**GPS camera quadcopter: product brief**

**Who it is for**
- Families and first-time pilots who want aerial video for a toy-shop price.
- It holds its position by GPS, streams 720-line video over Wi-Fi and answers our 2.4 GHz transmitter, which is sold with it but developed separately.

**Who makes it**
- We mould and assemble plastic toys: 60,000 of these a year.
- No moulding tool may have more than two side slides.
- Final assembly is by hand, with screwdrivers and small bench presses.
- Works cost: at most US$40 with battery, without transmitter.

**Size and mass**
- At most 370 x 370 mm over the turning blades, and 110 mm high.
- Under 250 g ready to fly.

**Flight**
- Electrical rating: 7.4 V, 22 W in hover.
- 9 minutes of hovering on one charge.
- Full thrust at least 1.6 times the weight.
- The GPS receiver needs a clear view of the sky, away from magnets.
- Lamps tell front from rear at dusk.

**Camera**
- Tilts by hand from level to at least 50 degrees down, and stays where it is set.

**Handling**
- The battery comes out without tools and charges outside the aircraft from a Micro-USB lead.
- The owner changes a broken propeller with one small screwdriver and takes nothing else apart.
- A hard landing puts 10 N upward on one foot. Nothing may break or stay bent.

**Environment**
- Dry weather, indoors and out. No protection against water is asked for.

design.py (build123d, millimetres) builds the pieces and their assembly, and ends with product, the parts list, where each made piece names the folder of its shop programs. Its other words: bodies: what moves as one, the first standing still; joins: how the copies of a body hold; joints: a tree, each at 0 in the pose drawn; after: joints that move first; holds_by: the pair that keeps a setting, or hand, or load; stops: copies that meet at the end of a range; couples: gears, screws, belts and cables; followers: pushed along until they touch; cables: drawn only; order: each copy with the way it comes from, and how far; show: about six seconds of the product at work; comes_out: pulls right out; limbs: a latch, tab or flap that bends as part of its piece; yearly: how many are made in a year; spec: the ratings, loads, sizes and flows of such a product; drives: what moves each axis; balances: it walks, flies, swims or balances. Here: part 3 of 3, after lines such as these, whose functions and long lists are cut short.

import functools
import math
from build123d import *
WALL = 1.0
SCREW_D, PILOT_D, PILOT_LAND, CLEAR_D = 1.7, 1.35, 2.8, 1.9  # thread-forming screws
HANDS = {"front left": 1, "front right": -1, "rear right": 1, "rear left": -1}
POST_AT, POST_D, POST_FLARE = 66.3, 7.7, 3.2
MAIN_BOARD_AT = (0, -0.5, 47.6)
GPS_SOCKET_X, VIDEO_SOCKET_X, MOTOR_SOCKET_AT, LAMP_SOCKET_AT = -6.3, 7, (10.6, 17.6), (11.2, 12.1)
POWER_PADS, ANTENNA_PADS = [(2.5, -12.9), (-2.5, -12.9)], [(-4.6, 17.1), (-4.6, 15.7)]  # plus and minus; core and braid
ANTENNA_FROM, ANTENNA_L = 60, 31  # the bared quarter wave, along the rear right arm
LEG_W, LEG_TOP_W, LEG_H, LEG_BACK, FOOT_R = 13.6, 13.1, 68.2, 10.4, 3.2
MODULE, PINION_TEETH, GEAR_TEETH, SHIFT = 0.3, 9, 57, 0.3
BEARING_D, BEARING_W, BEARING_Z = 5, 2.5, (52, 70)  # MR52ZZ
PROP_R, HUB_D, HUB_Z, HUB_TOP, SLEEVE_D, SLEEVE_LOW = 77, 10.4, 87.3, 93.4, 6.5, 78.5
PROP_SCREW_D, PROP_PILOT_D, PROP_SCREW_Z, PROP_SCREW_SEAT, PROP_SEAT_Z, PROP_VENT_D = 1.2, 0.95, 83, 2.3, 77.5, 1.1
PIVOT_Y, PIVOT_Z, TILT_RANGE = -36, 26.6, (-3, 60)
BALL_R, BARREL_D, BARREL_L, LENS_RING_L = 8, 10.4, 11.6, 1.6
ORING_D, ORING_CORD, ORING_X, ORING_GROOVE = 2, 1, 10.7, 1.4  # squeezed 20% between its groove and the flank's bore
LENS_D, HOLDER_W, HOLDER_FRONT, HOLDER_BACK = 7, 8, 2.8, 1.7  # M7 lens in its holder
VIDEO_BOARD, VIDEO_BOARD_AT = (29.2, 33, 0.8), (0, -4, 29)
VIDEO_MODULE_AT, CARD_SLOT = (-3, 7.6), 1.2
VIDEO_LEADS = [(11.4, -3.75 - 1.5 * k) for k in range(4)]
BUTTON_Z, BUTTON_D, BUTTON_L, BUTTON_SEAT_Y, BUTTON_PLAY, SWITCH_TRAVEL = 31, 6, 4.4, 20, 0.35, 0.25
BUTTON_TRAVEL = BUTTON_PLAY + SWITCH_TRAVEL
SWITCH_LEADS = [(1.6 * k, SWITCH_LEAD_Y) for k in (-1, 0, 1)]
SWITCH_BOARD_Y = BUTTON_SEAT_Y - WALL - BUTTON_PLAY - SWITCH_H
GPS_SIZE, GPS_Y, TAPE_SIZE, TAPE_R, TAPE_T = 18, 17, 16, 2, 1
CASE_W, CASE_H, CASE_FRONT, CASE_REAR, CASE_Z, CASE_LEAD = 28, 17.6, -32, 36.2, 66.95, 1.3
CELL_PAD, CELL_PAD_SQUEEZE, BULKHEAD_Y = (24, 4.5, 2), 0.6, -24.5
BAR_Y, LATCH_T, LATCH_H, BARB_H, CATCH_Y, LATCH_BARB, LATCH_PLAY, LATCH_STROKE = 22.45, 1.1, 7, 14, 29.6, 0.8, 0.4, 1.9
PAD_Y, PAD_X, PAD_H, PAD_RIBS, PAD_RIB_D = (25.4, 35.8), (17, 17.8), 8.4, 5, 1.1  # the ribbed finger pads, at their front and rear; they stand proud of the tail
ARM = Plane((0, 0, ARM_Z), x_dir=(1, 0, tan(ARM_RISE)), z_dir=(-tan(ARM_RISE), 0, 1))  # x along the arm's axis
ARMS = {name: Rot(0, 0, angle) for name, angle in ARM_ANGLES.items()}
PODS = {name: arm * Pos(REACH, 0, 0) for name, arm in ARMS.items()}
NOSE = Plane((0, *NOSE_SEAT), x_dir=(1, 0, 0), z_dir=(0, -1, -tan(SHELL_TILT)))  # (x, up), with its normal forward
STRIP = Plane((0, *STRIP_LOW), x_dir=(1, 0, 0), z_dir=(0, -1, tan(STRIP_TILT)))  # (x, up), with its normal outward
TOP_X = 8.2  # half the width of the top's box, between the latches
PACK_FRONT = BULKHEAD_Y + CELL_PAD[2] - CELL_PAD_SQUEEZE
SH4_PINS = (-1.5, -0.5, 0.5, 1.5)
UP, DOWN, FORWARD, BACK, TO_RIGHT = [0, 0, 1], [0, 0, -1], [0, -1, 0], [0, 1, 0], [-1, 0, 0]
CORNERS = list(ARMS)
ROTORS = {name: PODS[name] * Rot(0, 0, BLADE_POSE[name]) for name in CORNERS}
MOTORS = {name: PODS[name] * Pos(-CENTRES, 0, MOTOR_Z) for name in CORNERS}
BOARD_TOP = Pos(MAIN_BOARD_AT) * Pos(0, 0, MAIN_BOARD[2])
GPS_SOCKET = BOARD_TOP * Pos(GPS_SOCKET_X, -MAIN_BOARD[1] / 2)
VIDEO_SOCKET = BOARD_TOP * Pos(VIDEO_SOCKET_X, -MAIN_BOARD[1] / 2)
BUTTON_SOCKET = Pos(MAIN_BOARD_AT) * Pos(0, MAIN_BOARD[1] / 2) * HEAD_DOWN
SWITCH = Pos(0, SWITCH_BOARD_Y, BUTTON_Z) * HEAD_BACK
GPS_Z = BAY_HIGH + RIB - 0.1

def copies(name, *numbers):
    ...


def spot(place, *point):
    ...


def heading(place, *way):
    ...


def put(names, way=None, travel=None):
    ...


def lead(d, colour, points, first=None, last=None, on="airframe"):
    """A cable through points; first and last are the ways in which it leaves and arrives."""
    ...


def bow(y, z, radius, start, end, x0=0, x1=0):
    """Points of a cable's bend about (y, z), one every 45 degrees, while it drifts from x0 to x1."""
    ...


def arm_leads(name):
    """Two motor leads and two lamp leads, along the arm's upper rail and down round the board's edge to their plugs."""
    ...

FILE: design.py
def antenna():
    """A coaxial lead into the rear right arm's lower rail, and its bared core, which passes the post."""
    along = ARMS["rear right"] * ARM.location
    feed = spot(along, ANTENNA_FROM, 1.4, -6.3)
    coax = [spot(Pos(MAIN_BOARD_AT), *ANTENNA_PADS[0], 0), (-6, 15.6, 43.6), (-11, 14.6, 42.4), *(spot(along, s, 0, -6.3) for s in (27, 39, 52)), feed]
    return [lead(0.8, "black", coax, DOWN), lead(0.4, "white", [feed, spot(along, POST_AT, 3.3, -6), spot(along, 74, 1, -6.3), spot(along, ANTENNA_FROM + ANTENNA_L - 0.6, 0, -6.3)])]


DARK, SILVER, BRIGHT = "#46484b plastic", "#b9bdc6 paint", "chrome"
MOULDED = {"Upper frame": DARK, "Lower frame": DARK, "Middle piece": DARK, "Leg": SILVER, "Pod ring": BRIGHT, "Pod top": DARK, "Hub dome": BRIGHT,
           "Silver shell": SILVER, "Camera bezel": "#262729 plastic", "Left flank": DARK, "Right flank": DARK, "Rear housing": DARK,
           "Camera eye": "#262729 plastic", "Camera back": "#262729 plastic", "Lens ring": BRIGHT, "Power button": "white plastic",
           "Battery upper half": DARK, "Battery lower half": DARK, "Battery top": DARK}
SCREWS = {"Motor screw": 6, "Frame screw": 7, "Pod screw": 9, "Board screw": 5, "Hub screw": 5, "Body screw": 7, "Case screw": 6, "Long case screw": 7, "Top screw": 5}
MOTOR = "coreless DC motor 8523 with knurled shaft, 7.4 V 2.1 A at 42400 rpm, 1.15 ohm"
BEARING, TACT = "ball bearing MR52ZZ 2x5x2.5", "tactile switch 5.2x5.2x1.5, 3.4 N, 12 V 50 mA"
PROPELLERS = dict(zip(CORNERS, ("Propeller CCW-1", "Propeller CW-1", "Propeller CCW-2", "Propeller CW-2")))
LENSES = dict(zip(CORNERS, ("Front lens-1", "Front lens-2", "Rear lens-1", "Rear lens-2")))
NUMBERED = list(enumerate(CORNERS, 1))
CARTRIDGE = ["Battery upper half-1", "Battery lower half-1", "Battery top-1", "Cell pack-1", *copies("Cell pad", 1, 2, 3, 4), "Battery plug-1",
             *copies("Case screw", 1, 2, 3), "Long case screw-1", *copies("Top screw", 1, 2, 3, 4)]
LATCH_ROOT, LATCH_SWING = ((TOP_X + CASE_W / 2 - LATCH_T) / 2, BAR_Y + 0.3 + LATCH_T / 2), 8.8
LATCHES = {"left tab": LATCH_SWING, "right tab": LATCH_SWING}
POWER_LOOP = [*bow(-43, 59.9, 7, 135, 270), (0, -30, 53.1), *bow(-18.2, 48.4, 4.8, 90, 45)]
GPS_RUN = [(-6.5, -6, 81.4), (-8, -20, 79), (-9.3, -30, 76.8), (-11.6, -38, 72.6), (-12.8, -44.4, 64.5), (-11, -43.6, 55.5), (-7.5, -35, 50.4)]
BUTTON_LOOP = [(0, 24.4, 47.8), *bow(26.8, 52.6, 2.2, 180, 0), (0, 27.5, 46), (0, 25, 40.2), (0, 21.5, 36.6)]


def made(name, material, finish, folder=None):
    return {name: {"folder": folder or name.lower().replace(" ", "_"), "material": material, "finish": finish}}


def bought(name, what, finish, material, grams):
    return {name: {"bought": what, "finish": finish, "material": material, "grams": grams}}


def drive_steps(n, name):
    """One drive unit, built aside, and one middle piece with its lamp."""
    bearing = lambda k: [f"Bearing outer ring-{k}", f"Bearing inner ring-{k}"]
    outward = heading(ARMS[name] * ARM.location, 1, 0, 0)
    return [{"group": f"shaft {n}", "steps": [put(f"Rotor shaft-{n}"), put(f"Spur gear-{n}", UP, 46), put(f"Shim-{n}", UP, 40)]},
            {"group": f"motor {n}", "steps": [put([f"Motor can-{n}", f"Motor shaft-{n}"]), put(f"Pinion-{n}", DOWN, 6)]},
            {"group": f"drive {n}", "steps": [put(f"Carrier-{n}"), put(bearing(2 * n - 1), DOWN, 10), put(bearing(2 * n), UP, 6), put(f"@shaft {n}", DOWN, 45), put(f"@motor {n}", UP, 30)]},
            put(f"@drive {n}", DOWN, 45), put(copies("Motor screw", 2 * n - 1, 2 * n), DOWN, 25),
            {"group": f"lamp {n}", "steps": [put(LENSES[name]), put(f"Lamp board-{n}", outward, 13)]},
            {"group": f"liner {n}", "steps": [put(f"Middle piece-{n}"), put(f"@lamp {n}", outward, 18)]},
            put(f"@liner {n}", DOWN, 20)]


def spin(turns):
    return {f"rotor {name}": 360 * turns * HANDS[name] for name in CORNERS}


product = {
    "name": "GPS camera quadcopter",
    "yearly": 60000,
    "pieces": {
        **{key: value for name, finish in MOULDED.items() for key, value in made(name, "ABS", finish).items()},
        **made("Dark strip", "PC", "#141416 plastic"),
        **made("Front lens", "PC", "#66808c plastic", "lamp_lens"),
        **made("Rear lens", "PC", "#7d6668 plastic", "lamp_lens"),
        **made("Propeller CCW", "PP", "#a4a7ae plastic"),
        **made("Propeller CW", "PP", "#a4a7ae plastic"),
        **made("Carrier", "PA6-GF30", "black plastic"),
        **made("Spur gear", "acetal (POM)", "white plastic"),
        **made("Pinion", "PA6", "#e6dfc8 plastic"),
        **made("Rotor shaft", "stainless steel 304", "stainless steel"),
        **made("GPS tape", "foam", "grey foam"),
        **made("Barometer foam", "foam", "black foam"),
        **made("Cell pad", "foam", "black foam"),
        **{key: value for name in ("Main board", "Video board", "Switch board", "Lamp board") for key, value in made(name, "FR4", "green plastic").items()},
        **{name: {"bought": f"TAPPING {SCREW_D}x{length}"} for name, length in SCREWS.items()},
        "Rotor screw": {"bought": f"TAPPING {PROP_SCREW_D}x5"},
        "Friction ring": {"bought": f"ORING {ORING_D}x{ORING_CORD}"},
        **bought("Motor can", MOTOR, "steel", "steel", 5.4),
        **bought("Motor shaft", MOTOR, "steel", "steel", 0.16),
        **bought("Bearing outer ring", BEARING, "steel", "steel", 0.12),
        **bought("Bearing inner ring", BEARING, "steel", "steel", 0.07),
        **bought("Shim", "shim washer 2.1x3.2x0.3", "steel", "steel", 0.01),
        **bought("Camera module", "720p camera module with M7 lens and 24-way ribbon, 2.8 V 0.15 W", "#1c1d20 plastic", "plastic", 0.8),
        **bought("GPS module", "GPS and compass module 18x18 with 15 mm patch antenna, 3.3 V 0.15 W", "#c9b79c plastic", "ceramic", 4.6),
        **bought("Cell pack", "lithium polymer pack 2S 7.4 V 650 mAh 20C with protection, balancing and Micro-USB charging circuit and thermistor", "#9fb4d0 plastic", "lithium polymer", 28),
        **bought("Battery plug", "XT30 connector, female, 15 A", "yellow plastic", "PA6", 0.8),
        **bought("Battery socket", "flanged battery connector, male, XT30 pattern, 15 A", "yellow plastic", "PA6", 0.9),
        **bought("Motor header", "Pico-EZmate header 78171-0002, 2 pins, 3 A", "black plastic", "plastic", 0.03),
        **bought("Motor plug", "Pico-EZmate plug 78172-0002, 2 pins, 3 A", "black plastic", "plastic", 0.03),
        **bought("Lamp header", "JST SUR header BM02B-SURS-TF, 2 pins", "white plastic", "plastic", 0.02),
        **bought("Lamp plug", "JST SUR plug 02SUR-32S, 2 pins", "white plastic", "plastic", 0.01),
        **bought("GPS header", "JST SH header SM06B-SRSS-TB, 6 pins", "white plastic", "plastic", 0.1),
        **bought("GPS plug", "JST SH plug SHR-06V-S, 6 pins", "white plastic", "plastic", 0.06),
        **bought("Signal header", "JST SH header SM04B-SRSS-TB, 4 pins", "white plastic", "plastic", 0.08),
        **bought("Signal plug", "JST SH plug SHR-04V-S, 4 pins", "white plastic", "plastic", 0.04),
        **bought("Switch body", TACT, "steel", "steel", 0.06),
        **bought("Switch plunger", TACT, "brass", "brass", 0.02),
    },
    "bodies": {
        "airframe": ["Upper frame-1"],
        **{f"{name} rotor": [PROPELLERS[name], *(f"{piece}-{n}" for piece in ("Rotor shaft", "Spur gear", "Shim", "Hub dome", "Rotor screw")), *copies("Bearing inner ring", 2 * n - 1, 2 * n)] for n, name in NUMBERED},
        **{f"{name} armature": [f"Motor shaft-{n}", f"Pinion-{n}"] for n, name in NUMBERED},
        "camera": ["Camera eye-1", "Camera back-1", "Camera module-1", "Lens ring-1", *copies("Friction ring", 1, 2)],
        "button": ["Power button-1"],
        "plunger": ["Switch plunger-1"],
        "cartridge": CARTRIDGE,
    },
    "joins": [
        *(join for n, name in NUMBERED for join in (
            [f"Carrier-{n}", "Upper frame-1", "press"], [f"Middle piece-{n}", "Upper frame-1", "press"], [f"Pod top-{n}", "Upper frame-1", "glue"], [f"Leg-{n}", "Lower frame-1", "snap"],
            [f"Motor can-{n}", f"Carrier-{n}", "press"], [f"Pinion-{n}", f"Motor shaft-{n}", "press"], [f"Spur gear-{n}", f"Rotor shaft-{n}", "press"],
            [f"Bearing outer ring-{2 * n - 1}", f"Carrier-{n}", "press"], [f"Bearing outer ring-{2 * n}", f"Carrier-{n}", "press"],
            # The inner rings are a size-on-size push fit, shut in between the shim and the propeller
            [f"Bearing inner ring-{2 * n - 1}", f"Rotor shaft-{n}", "press"], [f"Bearing inner ring-{2 * n}", f"Rotor shaft-{n}", "press"],
            [f"Hub dome-{n}", PROPELLERS[name], "snap"],
            [f"Motor header-{n}", "Main board-1", "solder"], [f"Lamp header-{n}", "Main board-1", "solder"],
            [f"Motor plug-{n}", f"Motor header-{n}", "press"], [f"Lamp plug-{n}", f"Lamp header-{n}", "press"])),
        ["Dark strip-1", "Silver shell-1", "glue"], ["Camera bezel-1", "Silver shell-1", "press"], ["Right flank-1", "Left flank-1", "press"],
        ["Cell pad-1", "Battery lower half-1", "glue"], *([pad, "Battery upper half-1", "glue"] for pad in copies("Cell pad", 2, 3, 4)),
        ["Camera back-1", "Camera eye-1", "glue"], ["Lens ring-1", "Camera eye-1", "glue"], ["Camera module-1", "Camera eye-1", "glue"],
        ["GPS tape-1", "Left flank-1", "glue"], ["GPS tape-1", "Right flank-1", "glue"], ["GPS module-1", "GPS tape-1", "glue"], ["Barometer foam-1", "Main board-1", "glue"],
        *([socket, "Main board-1", "solder"] for socket in ("GPS header-1", "Signal header-1", "Signal header-2")),
        # The plugs hold by their locking ribs
        ["GPS plug-1", "GPS header-1", "press"], ["Signal plug-1", "Signal header-1", "press"], ["Signal plug-2", "Signal header-2", "press"],
        ["Switch body-1", "Switch board-1", "solder"],
    ],
    "joints": [
        *({"name": f"rotor {name}", "type": "hinge", "on": "airframe", "moves": f"{name} rotor", "at": spot(PODS[name], 0, 0, BEARING_Z[1]), "axis": UP} for name in CORNERS),
        *({"name": f"motor {name}", "type": "hinge", "on": "airframe", "moves": f"{name} armature", "at": spot(MOTORS[name], 0, 0, 0), "axis": UP} for name in CORNERS),
        {"name": "camera tilt", "type": "hinge", "on": "airframe", "moves": "camera", "at": [0, PIVOT_Y, PIVOT_Z], "axis": [1, 0, 0], "range": list(TILT_RANGE), "holds_by": ["Friction ring-1", "Left flank-1"]},
        {"name": "power button", "type": "slide", "on": "airframe", "moves": "button", "at": [0, BUTTON_SEAT_Y, BUTTON_Z], "axis": FORWARD, "range": [0, BUTTON_TRAVEL]},
        {"name": "switch", "type": "slide", "on": "airframe", "moves": "plunger", "at": [0, SWITCH_BOARD_Y, BUTTON_Z], "axis": FORWARD, "range": [0, SWITCH_TRAVEL]},
        {"name": "battery", "type": "slide", "on": "airframe", "moves": "cartridge", "at": [0, 0, CASE_Z], "axis": BACK, "range": [0, 78], "comes_out": True, "after": LATCHES, "holds_by": ["Battery top-1", "Rear housing-1"]},
    ],
    "limbs": [{"name": name, "of": "Battery top-1", "box": [[TOP_X + 0.4 if way > 0 else -19, BAR_Y, -7.5], [19 if way > 0 else -TOP_X - 0.4, PAD_Y[1] + 1, 7.5]],
               "at": [way * LATCH_ROOT[0], LATCH_ROOT[1], CASE_Z], "axis": [0, 0, way], "range": [0, LATCH_SWING]} for name, way in zip(LATCHES, (1, -1))],
    "stops": [*({"joint": "camera tilt", "at": tilt, "between": ["Camera eye-1", "Camera bezel-1"]} for tilt in TILT_RANGE),
              {"joint": "power button", "at": 0, "between": ["Power button-1", "Rear housing-1"]},
              {"joint": "power button", "at": BUTTON_TRAVEL, "between": ["Power button-1", "Switch plunger-1"]},
              {"joint": "switch", "at": SWITCH_TRAVEL, "between": ["Switch plunger-1", "Switch body-1"]},
              {"joint": "battery", "at": 0, "between": ["Battery upper half-1", "Left flank-1"]}],
    "followers": [{"joint": "switch", "between": ["Switch plunger-1", "Power button-1"], "toward": -1}],
    "couples": [{"follows": f"motor {name}", "drive": f"rotor {name}", "ratio": -GEAR_TEETH / PINION_TEETH, "between": [f"Pinion-{n}", f"Spur gear-{n}"]} for n, name in NUMBERED],
    # The motor gives 1.125 mN m an ampere, and its 0.1 A of friction is taken off: 1.35 mN m at 1.3 A and 2.25 at 2.1 A, through 57 to 9 at 90%.
    # A propeller hovers the aircraft at 4,500 rpm and 6 mN m, lifts 0.95 N at 11 mN m, and takes all the drive gives at 6,700 rpm
    "drives": [{"joint": f"rotor {name}", "by": [f"Motor can-{n}", f"Motor shaft-{n}"], "rated": 0.0076, "peak": 0.0128, "speed": 40200} for n, name in NUMBERED],
    "balances": True,
    # Rails:  VBAT, 7.4 V 9 A: cell pack, XT30, a 20 AWG pair soldered into J1 of the main board, 12 A fuse F1.
    #         VMOT, 7.4 V 8.4 A: VBAT through Q9, which the controller arms and the button opens.
    #         VSW, 7.4 V 0.4 A: VBAT through Q5, which the button closes and the controller then holds, and 1 A fuse F2.
    #         +3V3, 0.1 A: U5 from VSW, for controller, inertial chip, barometer, radio and GPS.
    #         Video board: 3.3 V 0.4 A from its own converter on VSW; 2.8 V and 1.5 V for the image sensor.
    # Loads:  motors, 1.1 A each in hover, 2.1 A at full throttle, 6.4 A if blocked: plugs M1 to M4, 28 AWG pairs in the upper rails, low-side Q1 to Q4
    #         with 3 A flyback diodes. The controller reads each motor's shunt, ramps its start, holds it to 2.2 A and stops a blocked one;
    #         if that fails, the motor's own 3 A fuse (F3 to F6) opens.
    #         Lamps, 10 mA each: Q7 in front and Q8 behind, plugs J5 to J8, 32 AWG pairs beside the motor leads.
    #         GPS and compass: UART and I2C on J2. Video board: VSW and UART on J3. Image sensor: 24-way ribbon.
    #         Antennas: a coaxial lead with a bared quarter wave in the rear right arm, and a sleeved one from the socket on the Wi-Fi module.
    #         Power button and its lamp: J4. Pressing it cuts VMOT without the controller, and resets that, so the rotors stay off. There are no brakes or encoders.
    # The battery, GPS and video leads are laid and plugged through the open nose; the button's has a loop, and plugs in with the tail drawn off.
    "cables": [
        *(cable for name in CORNERS for cable in arm_leads(name)),
        *antenna(),
        *(lead(1.6, colour, [(pad[0], CASE_FRONT - 10, CASE_Z), *((pad[0], y, z) for _, y, z in POWER_LOOP), spot(BOARD_TOP, *pad, 0)], FORWARD, DOWN) for pad, colour in zip(POWER_PADS, ("red", "black"))),
        *(lead(1.6, colour, [(pad[0], BULKHEAD_Y - WALL - 0.1, CASE_Z), (pad[0], PACK_FRONT, CASE_Z)], on="cartridge") for pad, colour in zip(POWER_PADS, ("red", "black"))),
        lead(1.4, "white", [(-6, GPS_Y - GPS_SIZE / 2, GPS_Z + TAPE_T + 2.6), *GPS_RUN, spot(GPS_SOCKET, 0, -2, 1.45)], FORWARD, BACK),
        *(lead(0.6, colour, [spot(VIDEO_SOCKET, x, -2, 1.45), *((VIDEO_SOCKET_X + x, y, z) for _, y, z in bow(-31, 43.3, 6.5, 90, 270)), (8 + 0.7 * x, hole[1] - 8, 34.8 + 0.7 * x), spot(Pos(VIDEO_BOARD_AT), *hole, VIDEO_BOARD[2])], FORWARD, DOWN)
          for x, hole, colour in zip(SH4_PINS, VIDEO_LEADS, ("red", "black", "yellow", "green"))),
        *(lead(0.6, colour, [spot(BUTTON_SOCKET, x, -2, 1.45), *((x, y, z) for _, y, z in BUTTON_LOOP), spot(SWITCH, *hole, 0)], BACK, FORWARD) for x, hole, colour in zip(SH4_PINS, SWITCH_LEADS, ("white", "black", "blue"))),
        lead(1.1, "grey", [spot(Pos(VIDEO_BOARD_AT) * Pos(VIDEO_MODULE_AT), 0, 5, VIDEO_BOARD[2] + 2.6), *((VIDEO_MODULE_AT[0], y, z) for y, z in ((13, 31.6), (14.6, 26), (11, 18.5), (-3, 14.4), (-22, 14)))], BACK, FORWARD),
        lead(0.15, "orange", [(0, PIVOT_Y + HOLDER_BACK, PIVOT_Z), (0, PIVOT_Y + BALL_R + 0.5, PIVOT_Z), (0, -24.2, 35), (0, -22.2, 31.6), spot(Pos(VIDEO_BOARD_AT), 0, 1 - VIDEO_BOARD[1] / 2, VIDEO_BOARD[2] + 0.5)],
             BACK, BACK, ["camera"] * 2 + ["airframe"] * 3),
    ],
    "order": [
        put("Upper frame-1"),
        *(step for n, name in NUMBERED for step in drive_steps(n, name)),
        {"group": "flight board", "steps": [put("Main board-1"), put(["GPS header-1", "Signal header-1", "Barometer foam-1"], UP, 8),
                                            put(["Signal header-2", *copies("Motor header", 1, 2, 3, 4), *copies("Lamp header", 1, 2, 3, 4)], DOWN, 8)]},
        put("@flight board", DOWN, 20), put(copies("Board screw", 1, 2), DOWN, 12), put([*copies("Motor plug", 1, 2, 3, 4), *copies("Lamp plug", 1, 2, 3, 4)], DOWN, 6),
        put("Lower frame-1", DOWN, 35), put(copies("Frame screw", *range(1, 23)), DOWN, 20), put(copies("Pod screw", *range(1, 9)), DOWN, 35),
        put(copies("Pod ring", 1, 2, 3, 4), UP, 20), put(copies("Pod top", 1, 2, 3, 4), UP, 20), put(copies("Leg", 1, 2, 3, 4), DOWN, 35),
        {"group": "camera", "steps": [put("Camera eye-1"), put("Camera module-1", BACK, 14), put("Camera back-1", BACK, 6), put("Lens ring-1", FORWARD, 4),
                                      put("Friction ring-1", [1, 0, 0], 6), put("Friction ring-2", TO_RIGHT, 6)]},
        {"group": "body", "steps": [put("Left flank-1"), put("@camera", TO_RIGHT, 20), put("Video board-1", TO_RIGHT, 20), put("Right flank-1", TO_RIGHT, 25),
                                    put("GPS tape-1", UP, 20), put("GPS module-1", UP, 20)]},
        put("@body", FORWARD, 85), put(copies("Hub screw", 1, 2), DOWN, 12),
        # With the nose still open: the body's two plugs, and the battery socket, which hangs on the main board's leads
        put(["GPS plug-1", "Signal plug-1"], FORWARD, 12), put("Battery socket-1", UP, 8),
        {"group": "nose", "steps": [put("Silver shell-1"), {"put": ["Dark strip-1"], "path": [heading(STRIP.location, 0, 0, -2.2), heading(NOSE.location, 0, 0, -115)]},
                                    put("Camera bezel-1", heading(NOSE.location, 0, 0, -1), 100)]},
        put("@nose", heading(NOSE.location, 0, 0, 1), 110), put(copies("Body screw", 1, 2), heading(NOSE.location, 0, 0, -1), 12),
        {"group": "switch", "steps": [put("Switch board-1"), put(["Switch body-1", "Switch plunger-1"], BACK, 5)]},
        {"group": "tail", "steps": [put("Rear housing-1"), put("Power button-1", FORWARD, 12), put("@switch", FORWARD, 12), put(copies("Board screw", 3, 4), FORWARD, 10)]},
        # This plug hangs on the tail's lead, and goes in just before the tail is pushed home
        put("Signal plug-2", BACK, 8), put("@tail", BACK, 30), put(copies("Body screw", 3, 4, 5, 6), BACK, 16),
        # Each dome is snapped in for good on a bench press, with the hub on an anvil, so that no bearing takes the force
        *(step for n, name in NUMBERED for step in ({"group": f"propeller {n}", "steps": [put(PROPELLERS[name]), put(f"Hub dome-{n}", UP, 6)]}, put(f"@propeller {n}", UP, 20))),
        *(put(f"Rotor screw-{n}", heading(ROTORS[name], 0, 1, 0), 8) for n, name in NUMBERED),
        {"group": "lid", "steps": [put("Battery upper half-1"), put(copies("Cell pad", 2, 3, 4), DOWN, 12)]},
        {"group": "cartridge", "steps": [put("Battery lower half-1"), put("Cell pad-1", UP, 12), put(["Cell pack-1", "Battery plug-1"], UP, 20), put("Battery top-1", UP, 20), put("@lid", UP, 20),
                                         put([*copies("Case screw", 1, 2, 3), "Long case screw-1", *copies("Top screw", 3, 4)], DOWN, 15), put(copies("Top screw", 1, 2), UP, 10)]},
        put("@cartridge", BACK, 80),
    ],
    "show": [{"move": {"power button": BUTTON_TRAVEL}, "seconds": 0.3}, {"move": {"power button": 0}, "light": True, "seconds": 0.3},
             {"move": {"camera tilt": 50}, "seconds": 0.8}, {"move": spin(1), "seconds": 1.2}, {"move": spin(9), "seconds": 3, "steady": True},
             {"move": {"camera tilt": 0}, "seconds": 0.6}],
    "spec": {"grams": 180, "size": [None, None, 97], "volts": 7.4, "watts": 22, "run_hours": 0.15,
             # Full thrust and torque at one of the four like rotors, and a hard landing on one foot
             "loads": [{"on": "Propeller CCW-1", "newtons": 0.95, "way": UP, "at": spot(PODS[CORNERS[0]], 0, 0, (HUB_Z + HUB_TOP) / 2)},
                       {"joint": f"rotor {CORNERS[0]}", "newton_metres": 0.0128},
                       {"on": "Leg-1", "newtons": 10, "way": UP, "at": spot(PODS[CORNERS[0]], LEG_BACK + 2, 0, 0)}]},
}
